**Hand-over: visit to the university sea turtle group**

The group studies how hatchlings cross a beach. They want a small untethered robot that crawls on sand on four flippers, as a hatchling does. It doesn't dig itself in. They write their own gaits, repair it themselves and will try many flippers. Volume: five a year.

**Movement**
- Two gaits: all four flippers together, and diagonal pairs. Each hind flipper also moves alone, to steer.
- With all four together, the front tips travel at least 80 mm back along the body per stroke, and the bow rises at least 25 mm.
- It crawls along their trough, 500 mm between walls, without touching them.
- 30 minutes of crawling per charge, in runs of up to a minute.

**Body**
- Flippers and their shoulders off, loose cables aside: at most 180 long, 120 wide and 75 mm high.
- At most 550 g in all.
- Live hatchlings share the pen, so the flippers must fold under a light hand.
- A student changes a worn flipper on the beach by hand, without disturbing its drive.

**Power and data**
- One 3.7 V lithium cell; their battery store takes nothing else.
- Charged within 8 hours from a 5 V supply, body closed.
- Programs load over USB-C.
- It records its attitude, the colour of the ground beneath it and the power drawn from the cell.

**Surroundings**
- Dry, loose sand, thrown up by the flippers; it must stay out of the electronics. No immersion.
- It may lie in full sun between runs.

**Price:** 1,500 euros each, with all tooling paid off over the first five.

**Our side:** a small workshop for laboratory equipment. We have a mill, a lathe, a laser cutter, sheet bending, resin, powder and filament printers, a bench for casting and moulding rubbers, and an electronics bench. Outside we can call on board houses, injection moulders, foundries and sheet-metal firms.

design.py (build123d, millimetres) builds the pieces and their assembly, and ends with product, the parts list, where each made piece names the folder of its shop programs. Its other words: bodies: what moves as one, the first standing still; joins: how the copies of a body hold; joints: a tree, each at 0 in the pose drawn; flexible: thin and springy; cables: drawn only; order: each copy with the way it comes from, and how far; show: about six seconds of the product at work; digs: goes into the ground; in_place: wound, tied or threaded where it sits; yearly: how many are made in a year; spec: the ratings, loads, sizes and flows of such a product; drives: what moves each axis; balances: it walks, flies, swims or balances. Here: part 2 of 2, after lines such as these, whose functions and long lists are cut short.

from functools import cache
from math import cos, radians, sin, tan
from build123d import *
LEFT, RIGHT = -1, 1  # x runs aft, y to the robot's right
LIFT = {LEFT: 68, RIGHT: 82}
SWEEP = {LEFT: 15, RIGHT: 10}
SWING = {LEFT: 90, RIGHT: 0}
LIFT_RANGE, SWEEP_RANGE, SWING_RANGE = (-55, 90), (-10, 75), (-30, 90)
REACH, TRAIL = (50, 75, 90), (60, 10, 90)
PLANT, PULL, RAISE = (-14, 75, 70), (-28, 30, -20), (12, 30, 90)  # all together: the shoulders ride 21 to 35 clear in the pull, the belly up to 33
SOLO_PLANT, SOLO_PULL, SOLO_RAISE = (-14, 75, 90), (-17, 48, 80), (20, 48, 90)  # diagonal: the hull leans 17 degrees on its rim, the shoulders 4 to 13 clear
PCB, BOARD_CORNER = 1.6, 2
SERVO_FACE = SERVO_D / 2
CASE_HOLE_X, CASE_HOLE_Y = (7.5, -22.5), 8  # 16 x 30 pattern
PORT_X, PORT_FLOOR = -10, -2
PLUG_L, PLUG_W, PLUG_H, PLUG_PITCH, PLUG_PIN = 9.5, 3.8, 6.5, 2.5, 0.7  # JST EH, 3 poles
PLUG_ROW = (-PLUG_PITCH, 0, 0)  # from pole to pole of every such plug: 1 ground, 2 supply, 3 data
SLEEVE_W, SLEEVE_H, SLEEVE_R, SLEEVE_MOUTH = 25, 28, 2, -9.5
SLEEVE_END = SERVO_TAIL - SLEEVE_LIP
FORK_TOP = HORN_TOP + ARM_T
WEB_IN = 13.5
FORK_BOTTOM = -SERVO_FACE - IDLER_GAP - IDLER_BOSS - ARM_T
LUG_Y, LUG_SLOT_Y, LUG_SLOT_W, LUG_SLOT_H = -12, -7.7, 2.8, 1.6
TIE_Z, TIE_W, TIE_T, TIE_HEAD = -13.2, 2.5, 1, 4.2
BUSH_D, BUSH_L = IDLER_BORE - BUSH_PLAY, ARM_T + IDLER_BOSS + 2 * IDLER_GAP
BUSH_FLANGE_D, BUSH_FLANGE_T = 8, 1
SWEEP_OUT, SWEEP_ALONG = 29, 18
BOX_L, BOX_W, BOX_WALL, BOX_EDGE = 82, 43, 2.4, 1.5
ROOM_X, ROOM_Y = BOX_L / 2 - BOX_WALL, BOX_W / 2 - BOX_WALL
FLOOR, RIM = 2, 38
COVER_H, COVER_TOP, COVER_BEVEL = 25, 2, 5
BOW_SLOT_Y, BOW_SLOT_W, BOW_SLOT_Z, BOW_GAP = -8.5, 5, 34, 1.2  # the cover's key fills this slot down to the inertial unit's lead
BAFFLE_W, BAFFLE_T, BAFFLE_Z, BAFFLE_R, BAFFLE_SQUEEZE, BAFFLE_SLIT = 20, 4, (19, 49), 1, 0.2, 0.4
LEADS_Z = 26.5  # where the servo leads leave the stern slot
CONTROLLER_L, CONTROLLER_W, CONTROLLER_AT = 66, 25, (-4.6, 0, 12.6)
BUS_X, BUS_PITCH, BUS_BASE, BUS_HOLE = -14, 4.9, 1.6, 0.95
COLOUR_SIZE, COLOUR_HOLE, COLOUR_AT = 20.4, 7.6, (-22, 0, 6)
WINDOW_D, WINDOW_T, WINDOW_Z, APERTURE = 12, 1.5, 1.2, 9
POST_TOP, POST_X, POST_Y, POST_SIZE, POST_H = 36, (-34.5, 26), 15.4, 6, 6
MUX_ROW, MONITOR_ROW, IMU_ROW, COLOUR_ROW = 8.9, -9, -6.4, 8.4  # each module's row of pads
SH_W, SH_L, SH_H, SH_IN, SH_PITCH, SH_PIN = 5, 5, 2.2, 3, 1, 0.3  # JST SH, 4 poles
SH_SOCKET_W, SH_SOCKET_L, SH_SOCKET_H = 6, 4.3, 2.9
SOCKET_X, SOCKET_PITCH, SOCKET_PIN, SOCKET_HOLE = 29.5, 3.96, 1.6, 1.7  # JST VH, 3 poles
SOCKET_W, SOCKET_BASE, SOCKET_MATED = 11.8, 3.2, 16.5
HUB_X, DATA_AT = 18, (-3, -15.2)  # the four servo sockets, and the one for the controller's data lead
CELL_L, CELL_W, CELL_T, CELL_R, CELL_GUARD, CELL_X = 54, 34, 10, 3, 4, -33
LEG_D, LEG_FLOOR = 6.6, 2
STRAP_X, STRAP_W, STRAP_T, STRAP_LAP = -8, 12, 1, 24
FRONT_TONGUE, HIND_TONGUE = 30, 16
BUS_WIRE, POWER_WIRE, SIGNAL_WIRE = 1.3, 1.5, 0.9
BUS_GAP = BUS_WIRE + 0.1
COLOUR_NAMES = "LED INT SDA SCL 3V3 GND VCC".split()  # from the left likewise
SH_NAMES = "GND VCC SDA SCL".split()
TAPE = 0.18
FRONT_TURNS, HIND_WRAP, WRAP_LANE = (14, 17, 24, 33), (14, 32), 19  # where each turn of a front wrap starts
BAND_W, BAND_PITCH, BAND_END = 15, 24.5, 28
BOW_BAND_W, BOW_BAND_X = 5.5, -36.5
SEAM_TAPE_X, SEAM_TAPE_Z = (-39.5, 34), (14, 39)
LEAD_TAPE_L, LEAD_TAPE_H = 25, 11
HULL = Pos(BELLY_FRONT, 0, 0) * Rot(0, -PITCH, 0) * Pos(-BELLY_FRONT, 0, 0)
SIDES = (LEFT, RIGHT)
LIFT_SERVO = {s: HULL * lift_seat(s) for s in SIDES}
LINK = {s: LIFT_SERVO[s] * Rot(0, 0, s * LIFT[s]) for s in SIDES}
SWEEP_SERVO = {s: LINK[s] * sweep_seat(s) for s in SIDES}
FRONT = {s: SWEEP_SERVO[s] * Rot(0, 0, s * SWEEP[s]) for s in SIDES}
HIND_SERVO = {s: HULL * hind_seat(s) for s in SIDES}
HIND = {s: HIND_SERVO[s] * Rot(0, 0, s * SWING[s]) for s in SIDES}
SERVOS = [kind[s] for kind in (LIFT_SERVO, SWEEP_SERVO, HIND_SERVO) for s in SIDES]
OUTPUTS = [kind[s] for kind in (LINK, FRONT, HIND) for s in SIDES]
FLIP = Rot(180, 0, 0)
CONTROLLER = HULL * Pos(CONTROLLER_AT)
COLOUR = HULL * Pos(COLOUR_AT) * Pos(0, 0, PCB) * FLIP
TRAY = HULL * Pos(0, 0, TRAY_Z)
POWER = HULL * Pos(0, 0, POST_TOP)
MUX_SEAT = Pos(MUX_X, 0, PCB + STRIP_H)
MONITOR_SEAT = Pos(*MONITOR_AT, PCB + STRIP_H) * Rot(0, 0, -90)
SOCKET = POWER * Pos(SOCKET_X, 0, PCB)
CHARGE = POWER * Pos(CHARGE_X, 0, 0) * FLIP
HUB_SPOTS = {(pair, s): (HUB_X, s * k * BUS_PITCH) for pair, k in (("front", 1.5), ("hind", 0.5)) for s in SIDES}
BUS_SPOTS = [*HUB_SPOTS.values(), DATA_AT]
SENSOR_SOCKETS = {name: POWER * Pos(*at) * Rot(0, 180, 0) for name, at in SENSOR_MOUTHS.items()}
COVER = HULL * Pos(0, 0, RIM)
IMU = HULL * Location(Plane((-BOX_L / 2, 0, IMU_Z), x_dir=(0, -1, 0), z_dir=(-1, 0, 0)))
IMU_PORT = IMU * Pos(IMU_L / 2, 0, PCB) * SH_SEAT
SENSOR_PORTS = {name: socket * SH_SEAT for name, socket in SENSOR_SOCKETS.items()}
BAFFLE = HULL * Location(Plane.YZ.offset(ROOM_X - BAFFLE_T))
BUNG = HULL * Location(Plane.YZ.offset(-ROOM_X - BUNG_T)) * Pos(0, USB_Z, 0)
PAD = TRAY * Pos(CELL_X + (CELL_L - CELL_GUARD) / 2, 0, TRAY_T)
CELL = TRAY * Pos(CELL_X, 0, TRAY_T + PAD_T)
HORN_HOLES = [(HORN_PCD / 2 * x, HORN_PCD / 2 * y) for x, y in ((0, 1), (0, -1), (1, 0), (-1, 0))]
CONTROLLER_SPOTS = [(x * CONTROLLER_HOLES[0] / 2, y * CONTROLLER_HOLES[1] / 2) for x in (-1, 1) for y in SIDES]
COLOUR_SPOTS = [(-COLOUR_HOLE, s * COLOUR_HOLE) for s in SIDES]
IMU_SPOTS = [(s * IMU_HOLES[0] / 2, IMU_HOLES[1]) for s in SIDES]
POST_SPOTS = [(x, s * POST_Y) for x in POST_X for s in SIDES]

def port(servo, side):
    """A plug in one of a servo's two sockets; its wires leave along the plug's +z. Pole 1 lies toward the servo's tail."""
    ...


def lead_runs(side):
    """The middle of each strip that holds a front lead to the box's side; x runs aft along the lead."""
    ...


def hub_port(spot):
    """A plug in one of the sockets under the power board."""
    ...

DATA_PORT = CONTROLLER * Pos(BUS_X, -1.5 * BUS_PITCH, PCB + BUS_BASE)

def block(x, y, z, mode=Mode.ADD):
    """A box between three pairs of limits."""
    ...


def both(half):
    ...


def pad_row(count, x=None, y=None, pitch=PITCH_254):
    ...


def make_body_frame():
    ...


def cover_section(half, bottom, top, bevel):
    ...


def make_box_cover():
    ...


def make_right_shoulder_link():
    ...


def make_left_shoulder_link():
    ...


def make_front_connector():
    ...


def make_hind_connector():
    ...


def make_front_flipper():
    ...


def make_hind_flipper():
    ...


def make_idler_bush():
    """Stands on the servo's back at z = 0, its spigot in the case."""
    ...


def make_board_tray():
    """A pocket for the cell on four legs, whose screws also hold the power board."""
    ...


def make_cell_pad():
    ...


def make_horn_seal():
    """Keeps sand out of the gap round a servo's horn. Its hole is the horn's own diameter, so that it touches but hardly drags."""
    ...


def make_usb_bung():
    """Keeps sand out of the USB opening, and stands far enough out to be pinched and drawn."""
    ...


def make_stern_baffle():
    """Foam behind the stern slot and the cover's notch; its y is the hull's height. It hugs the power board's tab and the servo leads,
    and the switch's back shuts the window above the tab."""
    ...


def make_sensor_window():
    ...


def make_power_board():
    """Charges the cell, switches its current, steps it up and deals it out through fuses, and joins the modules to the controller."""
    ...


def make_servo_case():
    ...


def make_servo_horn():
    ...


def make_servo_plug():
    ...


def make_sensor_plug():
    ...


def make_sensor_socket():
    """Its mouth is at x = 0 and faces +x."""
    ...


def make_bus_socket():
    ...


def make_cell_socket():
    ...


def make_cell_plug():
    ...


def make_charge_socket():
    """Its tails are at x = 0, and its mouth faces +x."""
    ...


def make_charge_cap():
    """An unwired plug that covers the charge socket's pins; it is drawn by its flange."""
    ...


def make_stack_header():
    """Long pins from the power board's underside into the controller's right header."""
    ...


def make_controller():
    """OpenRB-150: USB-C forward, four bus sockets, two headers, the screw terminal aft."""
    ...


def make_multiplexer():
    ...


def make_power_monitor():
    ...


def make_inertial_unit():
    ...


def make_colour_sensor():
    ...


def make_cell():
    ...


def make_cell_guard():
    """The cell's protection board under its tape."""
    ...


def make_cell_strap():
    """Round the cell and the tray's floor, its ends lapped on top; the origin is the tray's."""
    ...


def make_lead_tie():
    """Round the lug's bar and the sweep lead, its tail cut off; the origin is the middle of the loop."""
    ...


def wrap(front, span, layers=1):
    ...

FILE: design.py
def make_front_wrap():
    """Overlapping turns of tape, with a step at each edge; the first shows as a narrow collar at the root."""
    edges = sorted({x for start in FRONT_TURNS for x in (start, start + WRAP_LANE)})
    with BuildPart() as tape:
        for span in zip(edges, edges[1:]):
            add(wrap(True, span, sum(start <= span[0] < start + WRAP_LANE for start in FRONT_TURNS)))
    return tape.part


def make_hind_wrap():
    return wrap(False, HIND_WRAP)


def band(width):
    """Tape over the cover and down both sides, its ends on the seam tape."""
    half, end, seam = BOX_W / 2, BAND_END - RIM, SEAM_TAPE_Z[1] - RIM
    with BuildPart() as tape:
        extrude(cover_section(half + TAPE, end, COVER_H + TAPE, COVER_BEVEL + TAPE * 0.6), amount=width / 2, both=True)
        block(both(width / 2), both(half + 2 * TAPE), (end, seam + TAPE))
        extrude(cover_section(half, end, COVER_H, COVER_BEVEL), amount=width / 2, both=True, mode=Mode.SUBTRACT)
        block(both(width / 2), both(half + TAPE), (end, seam), Mode.SUBTRACT)
    return tape.part


def make_band():
    return band(BAND_W)


def make_bow_band():
    return band(BOW_BAND_W)


def make_seam_tape():
    with BuildPart() as tape:
        block(SEAM_TAPE_X, both(TAPE / 2), SEAM_TAPE_Z)
    return tape.part


def make_lead_tape():
    """Holds a front lead to the box's side: the side is y = 0, and the lead runs along x."""
    lead, foot = 1.5 * BUS_GAP, 1.5 * BUS_GAP + BUS_WIRE
    inside = [(0, -LEAD_TAPE_H / 2), (0, -foot), (BUS_WIRE, -lead), (BUS_WIRE, lead), (0, foot), (0, LEAD_TAPE_H / 2)]
    with BuildPart() as tape:
        with BuildSketch(Plane.YZ):
            Polygon(*[(y + TAPE, z) for y, z in inside], *inside[::-1], align=None)
        extrude(amount=LEAD_TAPE_L / 2, both=True)
    return tape.part


def tapping_screw(d, length):
    """A pan-head screw for plastics with a cross recess; the origin is under the head."""
    head, high = 1.9 * d, 0.83 * d
    with BuildPart() as screw:
        with BuildSketch(Plane.XZ):
            with BuildLine():
                Polyline((head * 0.34, high), (0, high), (0, -length), (0.1 * d, -length), (d / 2, 0.8 * d - length), (d / 2, 0), (head / 2, 0), (head / 2, high * 0.55))
                TangentArc((head / 2, high * 0.55), (head * 0.34, high), tangent=(0, 1))
            make_face()
        revolve(axis=Axis.Z)
        with Locations((0, 0, high)):
            Box(d, 0.22 * d, high, mode=Mode.SUBTRACT)
            Box(0.22 * d, d, high, mode=Mode.SUBTRACT)
    return screw.part


def make_horn_screw():
    return tapping_screw(2, 6)


def make_sleeve_screw():
    return tapping_screw(2, 7)


def make_idler_screw():
    return tapping_screw(2.6, 12)


def make_board_screw():
    return tapping_screw(2, 6)


def make_tray_screw():
    return tapping_screw(2, 8)


# Copies

HORN_SCREWS = [HORN_HOLES] * 4 + [HORN_HOLES[:2]] * 2  # the lightly loaded hind flippers take two each
SLEEVE_SCREWS = [SIDES] * len(SERVOS)
# Both sockets of every servo hold a plug; the outer ones of the sweep and hind servos are unwired, and keep the sand off the pins.
PLUGS = [port(servo, s) for servo in SERVOS for s in SIDES] + [hub_port(spot) for spot in BUS_SPOTS] + [DATA_PORT]
TIE_AT = (WEB_IN - BUS_WIRE + SWEEP_OUT - SLEEVE_W / 2) / 2, (LUG_Y + LUG_SLOT_Y) / 2


def on_board(place, spots):
    return [place * Pos(x, y, PCB) for x, y in spots]


if __name__ == "__main__":
    case, horn, plug, bush = make_servo_case(), make_servo_horn(), make_servo_plug(), make_idler_bush()
    horn_screw, sleeve_screw, idler_screw, board_screw = make_horn_screw(), make_sleeve_screw(), make_idler_screw(), make_board_screw()
    front_wrap, hind_wrap, cover_band, seam_tape = make_front_wrap(), make_hind_wrap(), make_band(), make_seam_tape()
    tray_screw, bus_socket, sensor_plug, lead_tie, lead_tape = make_tray_screw(), make_bus_socket(), make_sensor_plug(), make_lead_tie(), make_lead_tape()
    board_places = on_board(CONTROLLER, CONTROLLER_SPOTS) + on_board(COLOUR * Pos(0, 0, PCB) * FLIP, COLOUR_SPOTS) + on_board(IMU, IMU_SPOTS)
    assembly = Compound(children=[
        HULL * make_body_frame(),  # Body frame-1
        COVER * make_box_cover(),  # Box cover-1
        LINK[LEFT] * make_left_shoulder_link(),  # Left shoulder link-1
        LINK[RIGHT] * make_right_shoulder_link(),  # Right shoulder link-1
        *[FRONT[s] * make_front_connector() for s in SIDES],  # Front connector
        *[FRONT[s] * make_front_flipper() for s in SIDES],  # Front flipper
        *[FRONT[s] * front_wrap for s in SIDES],  # Front wrap
        *[HIND[s] * make_hind_connector() for s in SIDES],  # Hind connector
        *[HIND[s] * make_hind_flipper() for s in SIDES],  # Hind flipper
        *[HIND[s] * hind_wrap for s in SIDES],  # Hind wrap
        *[place * case for place in SERVOS],  # Servo case
        *[place * horn for place in OUTPUTS],  # Servo horn
        *[place * Pos(0, 0, SERVO_FACE) * make_horn_seal() for place in SERVOS],  # Horn seal
        *[place * plug for place in PLUGS],  # Servo plug
        *[place * Pos(0, 0, -SERVO_FACE) * FLIP * bush for place in SERVOS],  # Idler bush
        *[place * Pos(0, 0, -SERVO_FACE - BUSH_L - BUSH_FLANGE_T) * FLIP * idler_screw for place in SERVOS],  # Idler screw
        *[place * Pos(x, y, FORK_TOP) * horn_screw for place, spots in zip(OUTPUTS, HORN_SCREWS) for x, y in spots],  # Horn screw
        *[place * Pos(CASE_HOLE_X[1], s * CASE_HOLE_Y, SLEEVE_H / 2) * sleeve_screw for place, sides in zip(SERVOS, SLEEVE_SCREWS) for s in sides],  # Sleeve screw
        HULL * Pos(COLOUR_AT[0], COLOUR_AT[1], WINDOW_Z) * make_sensor_window(),  # Sensor window-1
        COLOUR * make_colour_sensor(),  # Colour sensor-1
        CONTROLLER * make_controller(),  # Controller-1
        POWER * make_power_board(),  # Power board-1
        SOCKET * make_cell_socket(),  # Cell socket-1
        SOCKET * make_cell_plug(),  # Cell plug-1
        *[POWER * Pos(*spot) * FLIP * bus_socket for spot in BUS_SPOTS],  # Bus socket
        *[place * make_sensor_socket() for place in SENSOR_SOCKETS.values()],  # Sensor socket
        CHARGE * make_charge_socket(),  # Charge socket-1
        CHARGE * make_charge_cap(),  # Charge cap-1
        POWER * make_stack_header(),  # Stack header-1
        POWER * MUX_SEAT * make_multiplexer(),  # Multiplexer-1
        POWER * MONITOR_SEAT * make_power_monitor(),  # Power monitor-1
        BAFFLE * make_stern_baffle(),  # Stern baffle-1
        BUNG * make_usb_bung(),  # USB bung-1
        IMU * make_inertial_unit(),  # Inertial unit-1
        *[place * sensor_plug for place in (*SENSOR_PORTS.values(), IMU_PORT)],  # Sensor plug
        *[place * board_screw for place in board_places],  # Board screw
        TRAY * make_board_tray(),  # Board tray-1
        *[POWER * Pos(x, y, PCB + LEG_FLOOR) * tray_screw for x, y in POST_SPOTS],  # Tray screw
        PAD * make_cell_pad(),  # Cell pad-1
        CELL * make_cell(),  # Cell-1
        CELL * make_cell_guard(),  # Cell guard-1
        TRAY * Pos(STRAP_X, 0, 0) * make_cell_strap(),  # Cell strap-1
        *[LINK[s] * Pos(TIE_AT[0], s * TIE_AT[1], TIE_Z) * lead_tie for s in SIDES],  # Lead tie
        *[HULL * Pos(0, s * (BOX_W + TAPE) / 2, 0) * seam_tape for s in SIDES],  # Seam tape
        *[COVER * Pos(k * BAND_PITCH, 0, 0) * cover_band for k in (-1, 0, 1)],  # Band
        COVER * Pos(BOW_BAND_X, 0, 0) * make_bow_band(),  # Bow band-1
        *[run * Rot(0, 0, 90 - s * 90) * lead_tape for s in SIDES for run in lead_runs(s)],  # Lead tape
    ])


# The product

def point(place, at=(0, 0, 0)):
    return [round(v, 3) for v in (place * Pos(*at)).position]


def way(place, along):
    return [round(v, 5) for v in (place * Pos(Vector(*along).normalized())).position - place.position]


def named(piece, *numbers):
    return [f"{piece}-{n}" for n in numbers]


def shares(piece, groups):
    """The copies of a piece, dealt out to the six joints."""
    numbers = iter(range(1, 100))
    return [[f"{piece}-{next(numbers)}" for _ in group] for group in groups]


JOINTS = ["left lift", "right lift", "left sweep", "right sweep", "left hind", "right hind"]
MOVED = ["left shoulder", "right shoulder", "left front flipper", "right front flipper", "left hind flipper", "right hind flipper"]
CARRIERS = ["hull", "hull", *MOVED[:2], "hull", "hull"]
ANGLES = [kind[s] for kind in (LIFT, SWEEP, SWING) for s in SIDES]
RANGES = [kind for kind in (LIFT_RANGE, SWEEP_RANGE, SWING_RANGE) for _ in SIDES]
HORN_SCREW_NAMES, SLEEVE_SCREW_NAMES = shares("Horn screw", HORN_SCREWS), shares("Sleeve screw", SLEEVE_SCREWS)
*PLUG_NAMES, HUB_PLUGS, DATA_PLUG = shares("Servo plug", [SIDES] * len(SERVOS) + [BUS_SPOTS, [DATA_PORT]])
BUS_SOCKETS = named("Bus socket", 1, 2, 3, 4, 5)
ON_TOP = ["Cell socket-1", "Multiplexer-1", "Power monitor-1"]
UNDERNEATH = [*BUS_SOCKETS, *named("Sensor socket", 1, 2), "Charge socket-1", "Stack header-1"]
LINKS = ["Left shoulder link-1", "Right shoulder link-1"]
FLIPPERS = [[f"{kind} {piece}-{n}" for piece in ("connector", "flipper", "wrap")] for kind in ("Front", "Hind") for n in (1, 2)]


def put(copies, place=HULL, along=(0, 0, 1), travel=60):
    return {"put": copies, "from": way(place, along), "travel": travel}


def servo_group(k):
    return {"group": f"{JOINTS[k]} servo", "steps": [{"put": [f"Servo case-{k + 1}", f"Servo horn-{k + 1}"]}, put([f"Horn seal-{k + 1}"], SERVOS[k], travel=6),
                                                     put(PLUG_NAMES[k], SERVOS[k], (0, 0, -1), 12)]}


def into_sleeve(k):
    return [put([f"@{JOINTS[k]} servo"], SERVOS[k], (1, 0, 0), 25), put(SLEEVE_SCREW_NAMES[k], SERVOS[k], travel=10)]


def flipper_group(k):
    holder, blade, tape = FLIPPERS[k - 2]
    return {"group": MOVED[k], "steps": [{"put": [holder]}, put([blade], OUTPUTS[k], (1, 0, 0), FRONT_TONGUE + 5), {"put": [tape], "in_place": "wound"}]}


def onto_horn(k):
    return [put([f"@{MOVED[k]}"], OUTPUTS[k], (1, 0, 0), 30), put([f"Idler bush-{k + 1}"], SERVOS[k], (0, 0, -1), 7),
            put([f"Idler screw-{k + 1}"], SERVOS[k], (0, 0, -1), 11), put(HORN_SCREW_NAMES[k], SERVOS[k], travel=8)]


def stance(left, right):
    lift, sweep, swing = zip(left, right)
    return {name: angle - drawn for name, angle, drawn in zip(JOINTS, (*lift, *sweep, *swing[::-1]), ANGLES)}


def wires(d, finishes, *stations):
    """Wires side by side. A station gives the body, a place, the middle of the row, its heading and the step from wire to wire."""
    steps = [k - (len(finishes) - 1) / 2 for k in range(len(finishes))]
    return [{"d": d, "finish": finish, "through": [[body, point(place, Vector(at) + Vector(step) * k), way(place, heading)] for body, place, at, heading, step in stations]}
            for k, finish in zip(steps, finishes)]


def hub_to_stern(pair, s, lane):
    """The stations of a lead from its socket under the power board to the stern wall; lane counts outward in the baffle's window."""
    x, y = HUB_SPOTS[pair, s]
    stack = (0, 0, BUS_GAP)
    return [("hull", hub_port((x, y)), (0, 0, PLUG_H), UP, PLUG_ROW),
            ("hull", HULL, (x + 5 + 3 * lane, y - s * 0.4 * lane, 23.5), (1, 0, 0.2 * lane), (-PLUG_PITCH, s * (BUS_GAP + lane), 0)),
            *[("hull", HULL, (x, s * (lane + 0.5) * BUS_GAP, LEADS_Z), AFT, stack) for x in (ROOM_X - BAFFLE_T, BOX_L / 2)]]


def servo_leads(s):
    """One side's three leads: power board to hind servo; power board to lift servo, along the box; lift servo to sweep servo.
    Each wire joins the poles of one number."""
    hind, lift, link, shoulder = HIND_SERVO[s], LIFT_SERVO[s], LINK[s], MOVED[s > 0]
    mouth, row, gap = (0, 0, PLUG_H), PLUG_ROW, BUS_GAP
    stack = (0, 0, gap)
    to_hind = wires(BUS_WIRE, [BLACK] * 3, *hub_to_stern("hind", s, 0),
                    ("hull", HULL, (58, s * 1.6, 27), AFT, stack),
                    ("hull", HULL, (68, s * 2, 18.5), DOWN, (gap, 0, 0)),
                    ("hull", hind, (PORT_X, -s * 13.5, -13.5), (0, s, 0), (2, 0, 0)),
                    ("hull", port(hind, -s), mouth, DOWN, row))
    to_lift = wires(BUS_WIRE, [BLACK] * 3, *hub_to_stern("front", s, 1),
                    ("hull", HULL, (45.3, s * 6.6, 27), (0, s, 0.2), stack),
                    ("hull", HULL, (43.4, s * 19, 29.5), (-0.1, s, 0), stack),
                    ("hull", HULL, (38.6, s * 23.3, 27.5), (-1, 0, -0.45), stack),
                    *[("hull", run, (x, s * BUS_WIRE / 2, 0), FORE, stack) for run in lead_runs(s)[::-1] for x in both(LEAD_TAPE_L / 2)[::-1]],
                    ("hull", HULL, (-39.5, s * 22.9, 36), (-1, 0, 0.3), stack),
                    ("hull", HULL, (-45.5, s * 19, 37.5), (-0.6, -s * 0.8, 0), stack),
                    ("hull", lift, (-15.5, s * 18, -13.5), AFT, (0, s * gap, 0)),
                    ("hull", lift, (PORT_X, s * 12.6, -13.3), (0, -s, 0), (gap, 0, 0)),
                    ("hull", port(lift, s), mouth, DOWN, row))
    # The lead's slack stands in a loop ahead of the bow, inboard of the shoulder's swing.
    # It is tied to the link and enters the sweep servo's inner socket, so it stays 12 above the shoulder's lowest corner in the stroke
    tied = [(WEB_IN - BUS_WIRE / 2, s * TIE_AT[1], z) for z in (FORK_BOTTOM, SWEEP_ALONG + SLEEVE_END)]
    to_sweep = wires(BUS_WIRE, [BLACK] * 3,
                     ("hull", port(lift, -s), mouth, UP, row),
                     ("hull", HULL, (-73, s * 5, 13), FORE, (0, s * 0.8, -1.4)),
                     ("hull", HULL, (-104, s * 26, 14), (-0.6, s * 0.8, 0.1), (0.5, s * 0.4, -1.5)),
                     ("hull", HULL, (-120, s * 28, 22), (-0.2, -s * 0.8, 0.6), (-1.2, -s * 0.3, -1)),
                     ("hull", HULL, (-103, s * 11, 27), (1, 0, -0.2), (-0.3, -s * 0.8, -1.4)),
                     *[(shoulder, link, at, UP, (0, -s * gap, 0)) for at in tied],
                     (shoulder, link, (10.3, -s * 11.3, 1.9), (-0.1, -s * 0.3, 1), (-1.3, -s * 1.7, 1.7)),
                     (shoulder, link, (16.8, -s * 12.7, SWEEP_ALONG + PORT_X), AFT, (0, 0, PLUG_PITCH)),
                     (shoulder, port(SWEEP_SERVO[s], -s), mouth, DOWN, row))
    return to_hind + to_lift + to_sweep


def data_lead():
    """From one of the controller's ports to the power board, pole to pole. Its loop lets the board stand on the tub's rim while it is plugged."""
    x, y = CONTROLLER_AT[0] + BUS_X, -15.9
    along, across = (-2, 0, 0), (0, 2, 0)
    return wires(BUS_WIRE, [BLACK] * 3,
                 ("hull", DATA_PORT, (0, 0, PLUG_H), UP, PLUG_ROW),
                 ("hull", HULL, (x, -11.6, 26.6), (0, -1, 0), along),
                 ("hull", HULL, (x, y, 22), DOWN, along),
                 ("hull", HULL, (x, y, 13), DOWN, across),
                 ("hull", HULL, ((x + DATA_AT[0]) / 2, y, 5), AFT, across),
                 ("hull", HULL, (DATA_AT[0], y, 13), UP, across),
                 ("hull", hub_port(DATA_AT), (0, 0, PLUG_H), DOWN, PLUG_ROW))


def lead(d, finishes, starts, ends, *stations):
    """Wires that start and end each on a pin of its own, along that pin's z, and run side by side through stations in the hull's frame."""
    cables = wires(d, finishes, *[("hull", HULL, *station) for station in stations])
    for cable, start, end in zip(cables, starts, ends):
        cable["through"] = [["hull", point(start), way(start, UP)], *cable["through"], ["hull", point(end), way(end, DOWN)]]
    return cables


def poles(plug):
    return [plug * Pos(x, 0, SH_L) for x, _ in pad_row(len(SH_NAMES), y=0, pitch=SH_PITCH)]


def sensor_leads():
    """Ground, 3.3 V, data and clock. The colour sensor's lead is soldered to it, one wire a pad, and has a loop like the data lead's."""
    pads = {name: COLOUR * Pos(*spot) * FLIP for name, spot in zip(COLOUR_NAMES, pad_row(len(COLOUR_NAMES), x=COLOUR_ROW))}
    row, height = (0, SH_PITCH, 0), POST_TOP - SH_SOCKET_H / 2
    return [
        *lead(SIGNAL_WIRE, FOUR, [pads[name] for name in SH_NAMES], poles(SENSOR_PORTS["colour"]),
              *[((-15, y, 11.2), (0, 1, 0), (-1, 0, 0)) for y in (6, 11.5)], ((-9.5, 16.5, 10.5), AFT, row), ((12, 16.3, 10), AFT, row), ((19, 16, 17.5), UP, row),
              ((12, 15.5, 25), FORE, row), ((3, 14.5, 30), UP, row), ((7.5, 14, height), AFT, row)),
        *lead(SIGNAL_WIRE, FOUR, poles(IMU_PORT), poles(SENSOR_PORTS["inertial"]),
              ((-47.5, -19, 51.8), (-0.8, 0, 0.6), (0, -0.3, 0.9)), ((-54, -11, 55), (-0.5, 0.85, 0.1), (0, 0, 1)), ((-78, -4, 57), (-1, -0.1, 0), (0, 0.5, 1.6)),
              ((-96, -7, 47), DOWN, (-1.6, 1, 0)), ((-72, -2, 37), (1, 0, -0.1), (0, 1.1, -0.4)), ((-BOX_L / 2 - 1, BOW_SLOT_Y, height), AFT, row)),
    ]


def cell_lead():
    """Plus, thermistor and minus."""
    return wires(POWER_WIRE, [RED, WHITE, BLACK],
                 ("hull", CELL, (CELL_L, 12, 7), AFT, (0, 2, 0)),
                 ("hull", HULL, (27.7, 7.3, 58.9), (0.2, -1, 0.2), (1, 2.6, 0)),
                 ("hull", SOCKET, (0, 0, SOCKET_MATED), DOWN, (0, SOCKET_PITCH, 0)))


UP, DOWN, AFT, FORE = (0, 0, 1), (0, 0, -1), (1, 0, 0), (-1, 0, 0)
BLACK, RED, WHITE = "black rubber", "#c8321e plastic", "white plastic"
FOUR = [BLACK, RED, "#27418f plastic", "#ecd640 plastic"]
SERVO = "bus servo Dynamixel XL330-M288-T, 3.7 to 6 V, 288:1, 0.42 N m and 1.1 A stalled at 3.7 V, 12 bit magnetic encoder"
LIPO = "lithium polymer pouch cell 103454, 3.7 V, 2100 mAh, 8 A peak, with protection board and thermistor"
YELLOW, DARK = "#f7e600 plastic", "#3b3b40 plastic"


def tape(name):
    return {"bought": name, "material": "PVC", "finish": YELLOW, "flexible": True}


def module(name, finish, grams):
    return {"bought": name, "material": "FR4", "finish": finish, "grams": grams}


def terminal(name, grams):
    return {"bought": name, "material": "PA6", "finish": WHITE, "grams": grams}


product = {
    "name": "Sea turtle hatchling robot",
    "yearly": 5,
    "pieces": {
        "Body frame": {"folder": "body_frame", "material": "ABS", "finish": "#4a4a50 plastic"},
        "Box cover": {"folder": "box_cover", "material": "ABS", "finish": "#bfbfc2 plastic"},
        "Left shoulder link": {"folder": "left_shoulder_link", "material": "ABS", "finish": DARK},
        "Right shoulder link": {"folder": "right_shoulder_link", "material": "ABS", "finish": DARK},
        "Front connector": {"folder": "front_connector", "material": "ABS", "finish": DARK},
        "Hind connector": {"folder": "hind_connector", "material": "ABS", "finish": DARK},
        # Two-part silicone, Shore 50A for the front blades and 20A for the hind ones. Each blade is moulded on its own and stretched over its connector's tongue, so it can be changed.
        "Front flipper": {"folder": "front_flipper", "material": "silicone", "finish": "#f1e8e4 plastic"},
        "Hind flipper": {"folder": "hind_flipper", "material": "silicone", "finish": "#f1e8e4 plastic"},
        "Idler bush": {"folder": "idler_bush", "material": "acetal (POM)", "finish": "black plastic"},
        "Board tray": {"folder": "board_tray", "material": "ABS", "finish": "#bfbfc2 plastic"},
        "Cell pad": {"folder": "cell_pad", "material": "foam", "finish": "black rubber"},
        "Stern baffle": {"folder": "stern_baffle", "material": "foam", "finish": "black rubber"},
        "Horn seal": {"folder": "horn_seal", "material": "foam", "finish": "black rubber"},  # the servos' case joints are filled with silicone sealant, wiped flush
        "USB bung": {"folder": "usb_bung", "material": "rubber EPDM", "finish": "black rubber"},
        "Sensor window": {"folder": "sensor_window", "material": "acrylic", "finish": "clear"},
        "Power board": {"folder": "power_board", "material": "FR4", "finish": "black plastic"},
        "Servo case": {"bought": SERVO, "material": "PC", "finish": "#222224 plastic", "grams": 16.5},
        "Servo horn": {"bought": SERVO, "material": "PC", "finish": "#222224 plastic", "grams": 1.5},
        "Servo plug": terminal("plug JST EHR-3, keyed, 3 poles, 3 A", 0.2),
        "Bus socket": terminal("board header JST B3B-EH-A, keyed, 3 poles, 3 A", 0.2),
        "Sensor plug": terminal("plug JST SHR-04V-S, keyed, 4 poles, 1 A", 0.1),
        "Sensor socket": terminal("board header JST SM04B-SRSS-TB, keyed, 4 poles, 1 A", 0.1),
        "Cell socket": terminal("board header JST B3P-VH, keyed, 3 poles, 10 A", 0.9),
        "Cell plug": terminal("plug JST VHR-3N, keyed, 3 poles, 10 A", 1),
        "Charge socket": terminal("board header JST S3B-PH-K, keyed, 3 poles, 2 A", 0.2),
        "Charge cap": terminal("plug JST PHR-3, keyed, 3 poles, unwired", 0.1),
        "Stack header": terminal("stacking pin header, 8 poles at 2.54, two bodies, 3 A", 1) | {"finish": "black plastic"},
        "Controller": module("controller board OpenRB-150, 3.7 to 12.6 V, four servo bus ports, USB-C", "#1b3f94 plastic", 11),
        "Multiplexer": module("I2C multiplexer module TCA9548A, 3.3 V, with its pin strips", "#6a2a7a plastic", 3.5),
        "Power monitor": module("power monitor module INA260, 3.3 V, 15 A, with its pin strip and two copper pins", "#1f6fc4 plastic", 3),
        "Inertial unit": module("six-axis inertial module LSM6DSOX, 3.3 V", "black plastic", 1.7),
        "Colour sensor": module("RGB colour sensor module TCS34725, 3.3 V", "#6a2a7a plastic", 1.6),
        "Cell": {"bought": LIPO, "material": "cell in aluminium foil", "finish": "aluminium", "grams": 38},
        "Cell guard": {"bought": LIPO, "material": "polyimide tape over a board", "finish": "#d98a1c plastic", "grams": 1},
        "Cell strap": {"bought": "hook-and-loop strap, 12 wide, 120 long", "material": "fabric", "finish": "black plastic", "grams": 0.6},
        "Lead tie": {"bought": "cable tie 2.5 x 100, nylon, 80 N", "material": "PA6", "finish": "black plastic", "flexible": True},
        "Front wrap": tape("PVC adhesive tape, yellow, 19 wide, wound in four turns"),
        "Hind wrap": tape("PVC adhesive tape, yellow, 19 wide"),
        "Band": tape("PVC adhesive tape, yellow, 15 wide"),
        "Bow band": tape("PVC adhesive tape, yellow, 6 wide"),
        "Seam tape": tape("PVC adhesive tape, yellow, 25 wide"),
        "Lead tape": tape("PVC adhesive tape, yellow, 25 wide"),
        "Horn screw": {"bought": "TAPPING 2x6"},
        "Sleeve screw": {"bought": "TAPPING 2x7", "finish": "blackened steel"},
        "Idler screw": {"bought": "TAPPING 2.6x12", "finish": "blackened steel"},
        "Board screw": {"bought": "TAPPING 2x6"},
        "Tray screw": {"bought": "TAPPING 2x8"},
    },
    "bodies": {
        "hull": ["Body frame-1"],
        **{MOVED[k]: [LINKS[k], f"Lead tie-{k + 1}", f"Servo horn-{k + 1}", *HORN_SCREW_NAMES[k], *(f"{piece}-{k + 3}" for piece in ("Servo case", "Horn seal", "Idler bush", "Idler screw")),
                      *PLUG_NAMES[k + 2], *SLEEVE_SCREW_NAMES[k + 2]] for k in (0, 1)},
        **{MOVED[k]: [*FLIPPERS[k - 2], f"Servo horn-{k + 1}", *HORN_SCREW_NAMES[k]] for k in (2, 3, 4, 5)},
    },
    "joins": [
        *[[blade, holder, "snap"] for holder, blade, _ in FLIPPERS],
        *[[wound, holder, "glue"] for holder, _, wound in FLIPPERS],  # the tape's own adhesive
        # Every plug holds by its spring contacts and its housing's catch, and is drawn by hand
        *[[plug, f"Servo case-{k + 1}", "press"] for k in range(6) for plug in PLUG_NAMES[k]],
        *[[plug, socket, "press"] for plug, socket in zip(HUB_PLUGS + DATA_PLUG, [*BUS_SOCKETS, "Controller-1"])],
        *[[plug, socket, "press"] for plug, socket in zip(named("Sensor plug", 1, 2, 3), [*named("Sensor socket", 1, 2), "Inertial unit-1"])],
        ["Cell plug-1", "Cell socket-1", "press"],
        ["Charge cap-1", "Charge socket-1", "press"],
        *[[copy, "Power board-1", "solder"] for copy in ON_TOP + UNDERNEATH],
        ["USB bung-1", "Body frame-1", "press"],
        *[[f"Lead tie-{k + 1}", LINKS[k], "tie"] for k in (0, 1)],
        ["Cell guard-1", "Cell-1", "glue"],  # welded to the tabs and taped over by the cell's maker
        ["Sensor window-1", "Body frame-1", "glue"],
        ["Cell pad-1", "Board tray-1", "glue"],  # the pad is sticky on its underside only
        *[[f"Horn seal-{k + 1}", f"Servo case-{k + 1}", "glue"] for k in range(6)],  # and so is each seal
        *[["Cell strap-1", piece, "tie"] for piece in ("Cell-1", "Board tray-1")],
        *[[strip, piece, "glue"] for strip in named("Seam tape", 1, 2) for piece in ("Body frame-1", "Box cover-1")],
        *[[strip, piece, "glue"] for strip in [*named("Band", 1, 2, 3), "Bow band-1"] for piece in ("Box cover-1", *named("Seam tape", 1, 2))],
        *[[strip, under, "glue"] for strip, under in zip(named("Lead tape", 1, 2, 3, 4), named("Band", 1, 3, 1, 3))],
    ],
    "joints": [{"name": name, "type": "hinge", "on": on, "moves": moves, "at": point(servo), "axis": way(servo, (0, 0, side)), "range": [low - drawn, high - drawn]}
               for name, on, moves, servo, side, drawn, (low, high) in zip(JOINTS, CARRIERS, MOVED, SERVOS, SIDES * 3, ANGLES, RANGES)],
    # Stall torque and free speed as the servo is listed at 3.7 V, the least that its rail gives it; it is rated to hold a fifth of its stall torque for good.
    "drives": [{"joint": name, "by": [f"Servo case-{k + 1}", f"Servo horn-{k + 1}"], "rated": 0.084, "peak": 0.42, "speed": 456, "brake": False} for k, name in enumerate(JOINTS)],
    "balances": True,
    "digs": [copy for copies in FLIPPERS for copy in copies],

    # Rails
    #   Cell, 3.7 V, 3 A in the power stroke at half charge: protected cell (8 A) > 20 AWG lead and VH plug (10 A) > power board's transistor
    #     > power monitor's shunt > two step-up stages. The slide switch at the stern works the transistor and cuts all drives.
    #   Servos, 4.6 V, 1.8 A in the power stroke and 3 A at most, from the first stage, which holds that down to 2.7 V at its input; a servo sees 4.4 V.
    #     Three branches, each of two servos behind a 3 A time-lag fuse, on 3 A plugs and 21 AWG leads of ground, supply and data:
    #     left lift > left sweep; right lift > right sweep; the two hind servos, on a lead each. A pair stalled without a limit draws 2.7 A.
    #     No servo current passes the controller, whose ports bear 3 A in all. Each servo holds its own H-bridge and encoder.
    #     The controller deals out the 3 A as current limits: 0.9 gives a servo its whole 0.42 N m, and any three may have that;
    #     in the gaits each lift has 0.9, each sweep 0.4 and each hind 0.2. It takes the torque off after a stall of 1 s.
    #     With all six jammed, cell and leads (0.125 ohm) give 5.3 A at 3 V at half charge, and 5.9 A at 2.8 V at the run's end; both rails hold.
    #     An ideal diode across the stage carries the inrush, and a shorted branch's current until its fuse opens.
    #     The run ends when the monitor reads 3.5 V between strokes, with about a tenth of the charge left.
    #   Controller, 5 V, 0.15 A, whatever the servos draw: 1 A fuse > second stage > stack header > its VIN pin.
    #     Its servo port sends data and ground to the power board by the data lead.
    #   3.3 V, 30 mA, from the controller's regulator through the stack header, to the multiplexer, the monitor and both sensor sockets.
    #     I2C: stack header > multiplexer; its channel 0 > power monitor, 1 > colour sensor, 6 > inertial unit.
    #   Charging, with the box shut and the switch off: 5 V from a USB lead > charge socket under the switch (plus, lamp, minus)
    #     > power board's charger, 0.5 A to 4.2 V, which watches the cell's thermistor > cell.
    "cables": [*servo_leads(LEFT), *servo_leads(RIGHT), *data_lead(), *sensor_leads(), *cell_lead()],
    "order": [
        {"put": ["Body frame-1"]},
        put(["Sensor window-1"]), put(["Colour sensor-1"]), put(named("Board screw", 5, 6)),
        put(["Controller-1"]), put(named("Board screw", 1, 2, 3, 4)), put(DATA_PLUG), put(["USB bung-1"], along=FORE, travel=6),
        *[servo_group(k) for k in range(6)],
        *[flipper_group(k) for k in (2, 3, 4, 5)],
        *[{"group": MOVED[k], "steps": [{"put": [LINKS[k]]}, *into_sleeve(k + 2), {"put": [f"Lead tie-{k + 1}"], "in_place": "tied"}]} for k in (0, 1)],
        *[step for k in (0, 1) for step in into_sleeve(k) + onto_horn(k)],
        *[step for k in (2, 3) for step in onto_horn(k)],
        *[step for k in (4, 5) for step in into_sleeve(k) + onto_horn(k)],
        {"group": "power board", "steps": [{"put": ["Power board-1"]}, put(UNDERNEATH, along=DOWN, travel=10), put(ON_TOP, travel=10),
                                           put(["Stern baffle-1"], along=AFT, travel=12), put(["Charge cap-1"], along=AFT, travel=6),
                                           put(HUB_PLUGS, along=DOWN, travel=10), put(named("Sensor plug", 1, 2), along=FORE, travel=4)]},
        put(["@power board"]), put(["Board tray-1"]), put(named("Tray screw", 1, 2, 3, 4)),
        put(["Cell pad-1"]), put(["Cell-1", "Cell guard-1"]), {"put": ["Cell strap-1"], "in_place": "threaded"}, put(["Cell plug-1"]),
        {"group": "cover", "steps": [{"put": ["Box cover-1"]}, put(["Inertial unit-1"], IMU, travel=10), put(named("Board screw", 7, 8), IMU, travel=10)]},
        put(["@cover"]), put(["Sensor plug-3"], IMU_PORT, travel=4),
        # These strips are pressed on flat and cut to length, and do not go all round
        {"put": named("Seam tape", 1, 2), "in_place": "wound"},
        {"put": [*named("Band", 1, 2, 3), "Bow band-1"], "in_place": "wound"},
        {"put": named("Lead tape", 1, 2, 3, 4), "in_place": "wound"},
    ],
    # One stride of the all-together gait, then one of the diagonal gait: reach, plant, pull, raise.
    "show": [
        {"move": stance(REACH, REACH), "seconds": 0.6},
        {"move": stance(PLANT, PLANT), "seconds": 0.5},
        {"move": stance(PULL, PULL), "seconds": 0.8},
        {"move": stance(RAISE, RAISE), "seconds": 0.5},
        {"move": stance(REACH, TRAIL), "seconds": 0.4},
        {"move": stance(SOLO_PLANT, TRAIL), "seconds": 0.4},
        {"move": stance(SOLO_PULL, REACH), "seconds": 0.5},
        {"move": stance(SOLO_RAISE, REACH), "seconds": 0.3},
        {"move": stance(TRAIL, SOLO_PLANT), "seconds": 0.5},
        {"move": stance(REACH, SOLO_PULL), "seconds": 0.5},
        {"move": stance(REACH, SOLO_RAISE), "seconds": 0.3},
        {"move": dict.fromkeys(JOINTS, 0), "seconds": 0.7},
    ],
    "spec": {"grams": 480, "volts": 3.7},
}
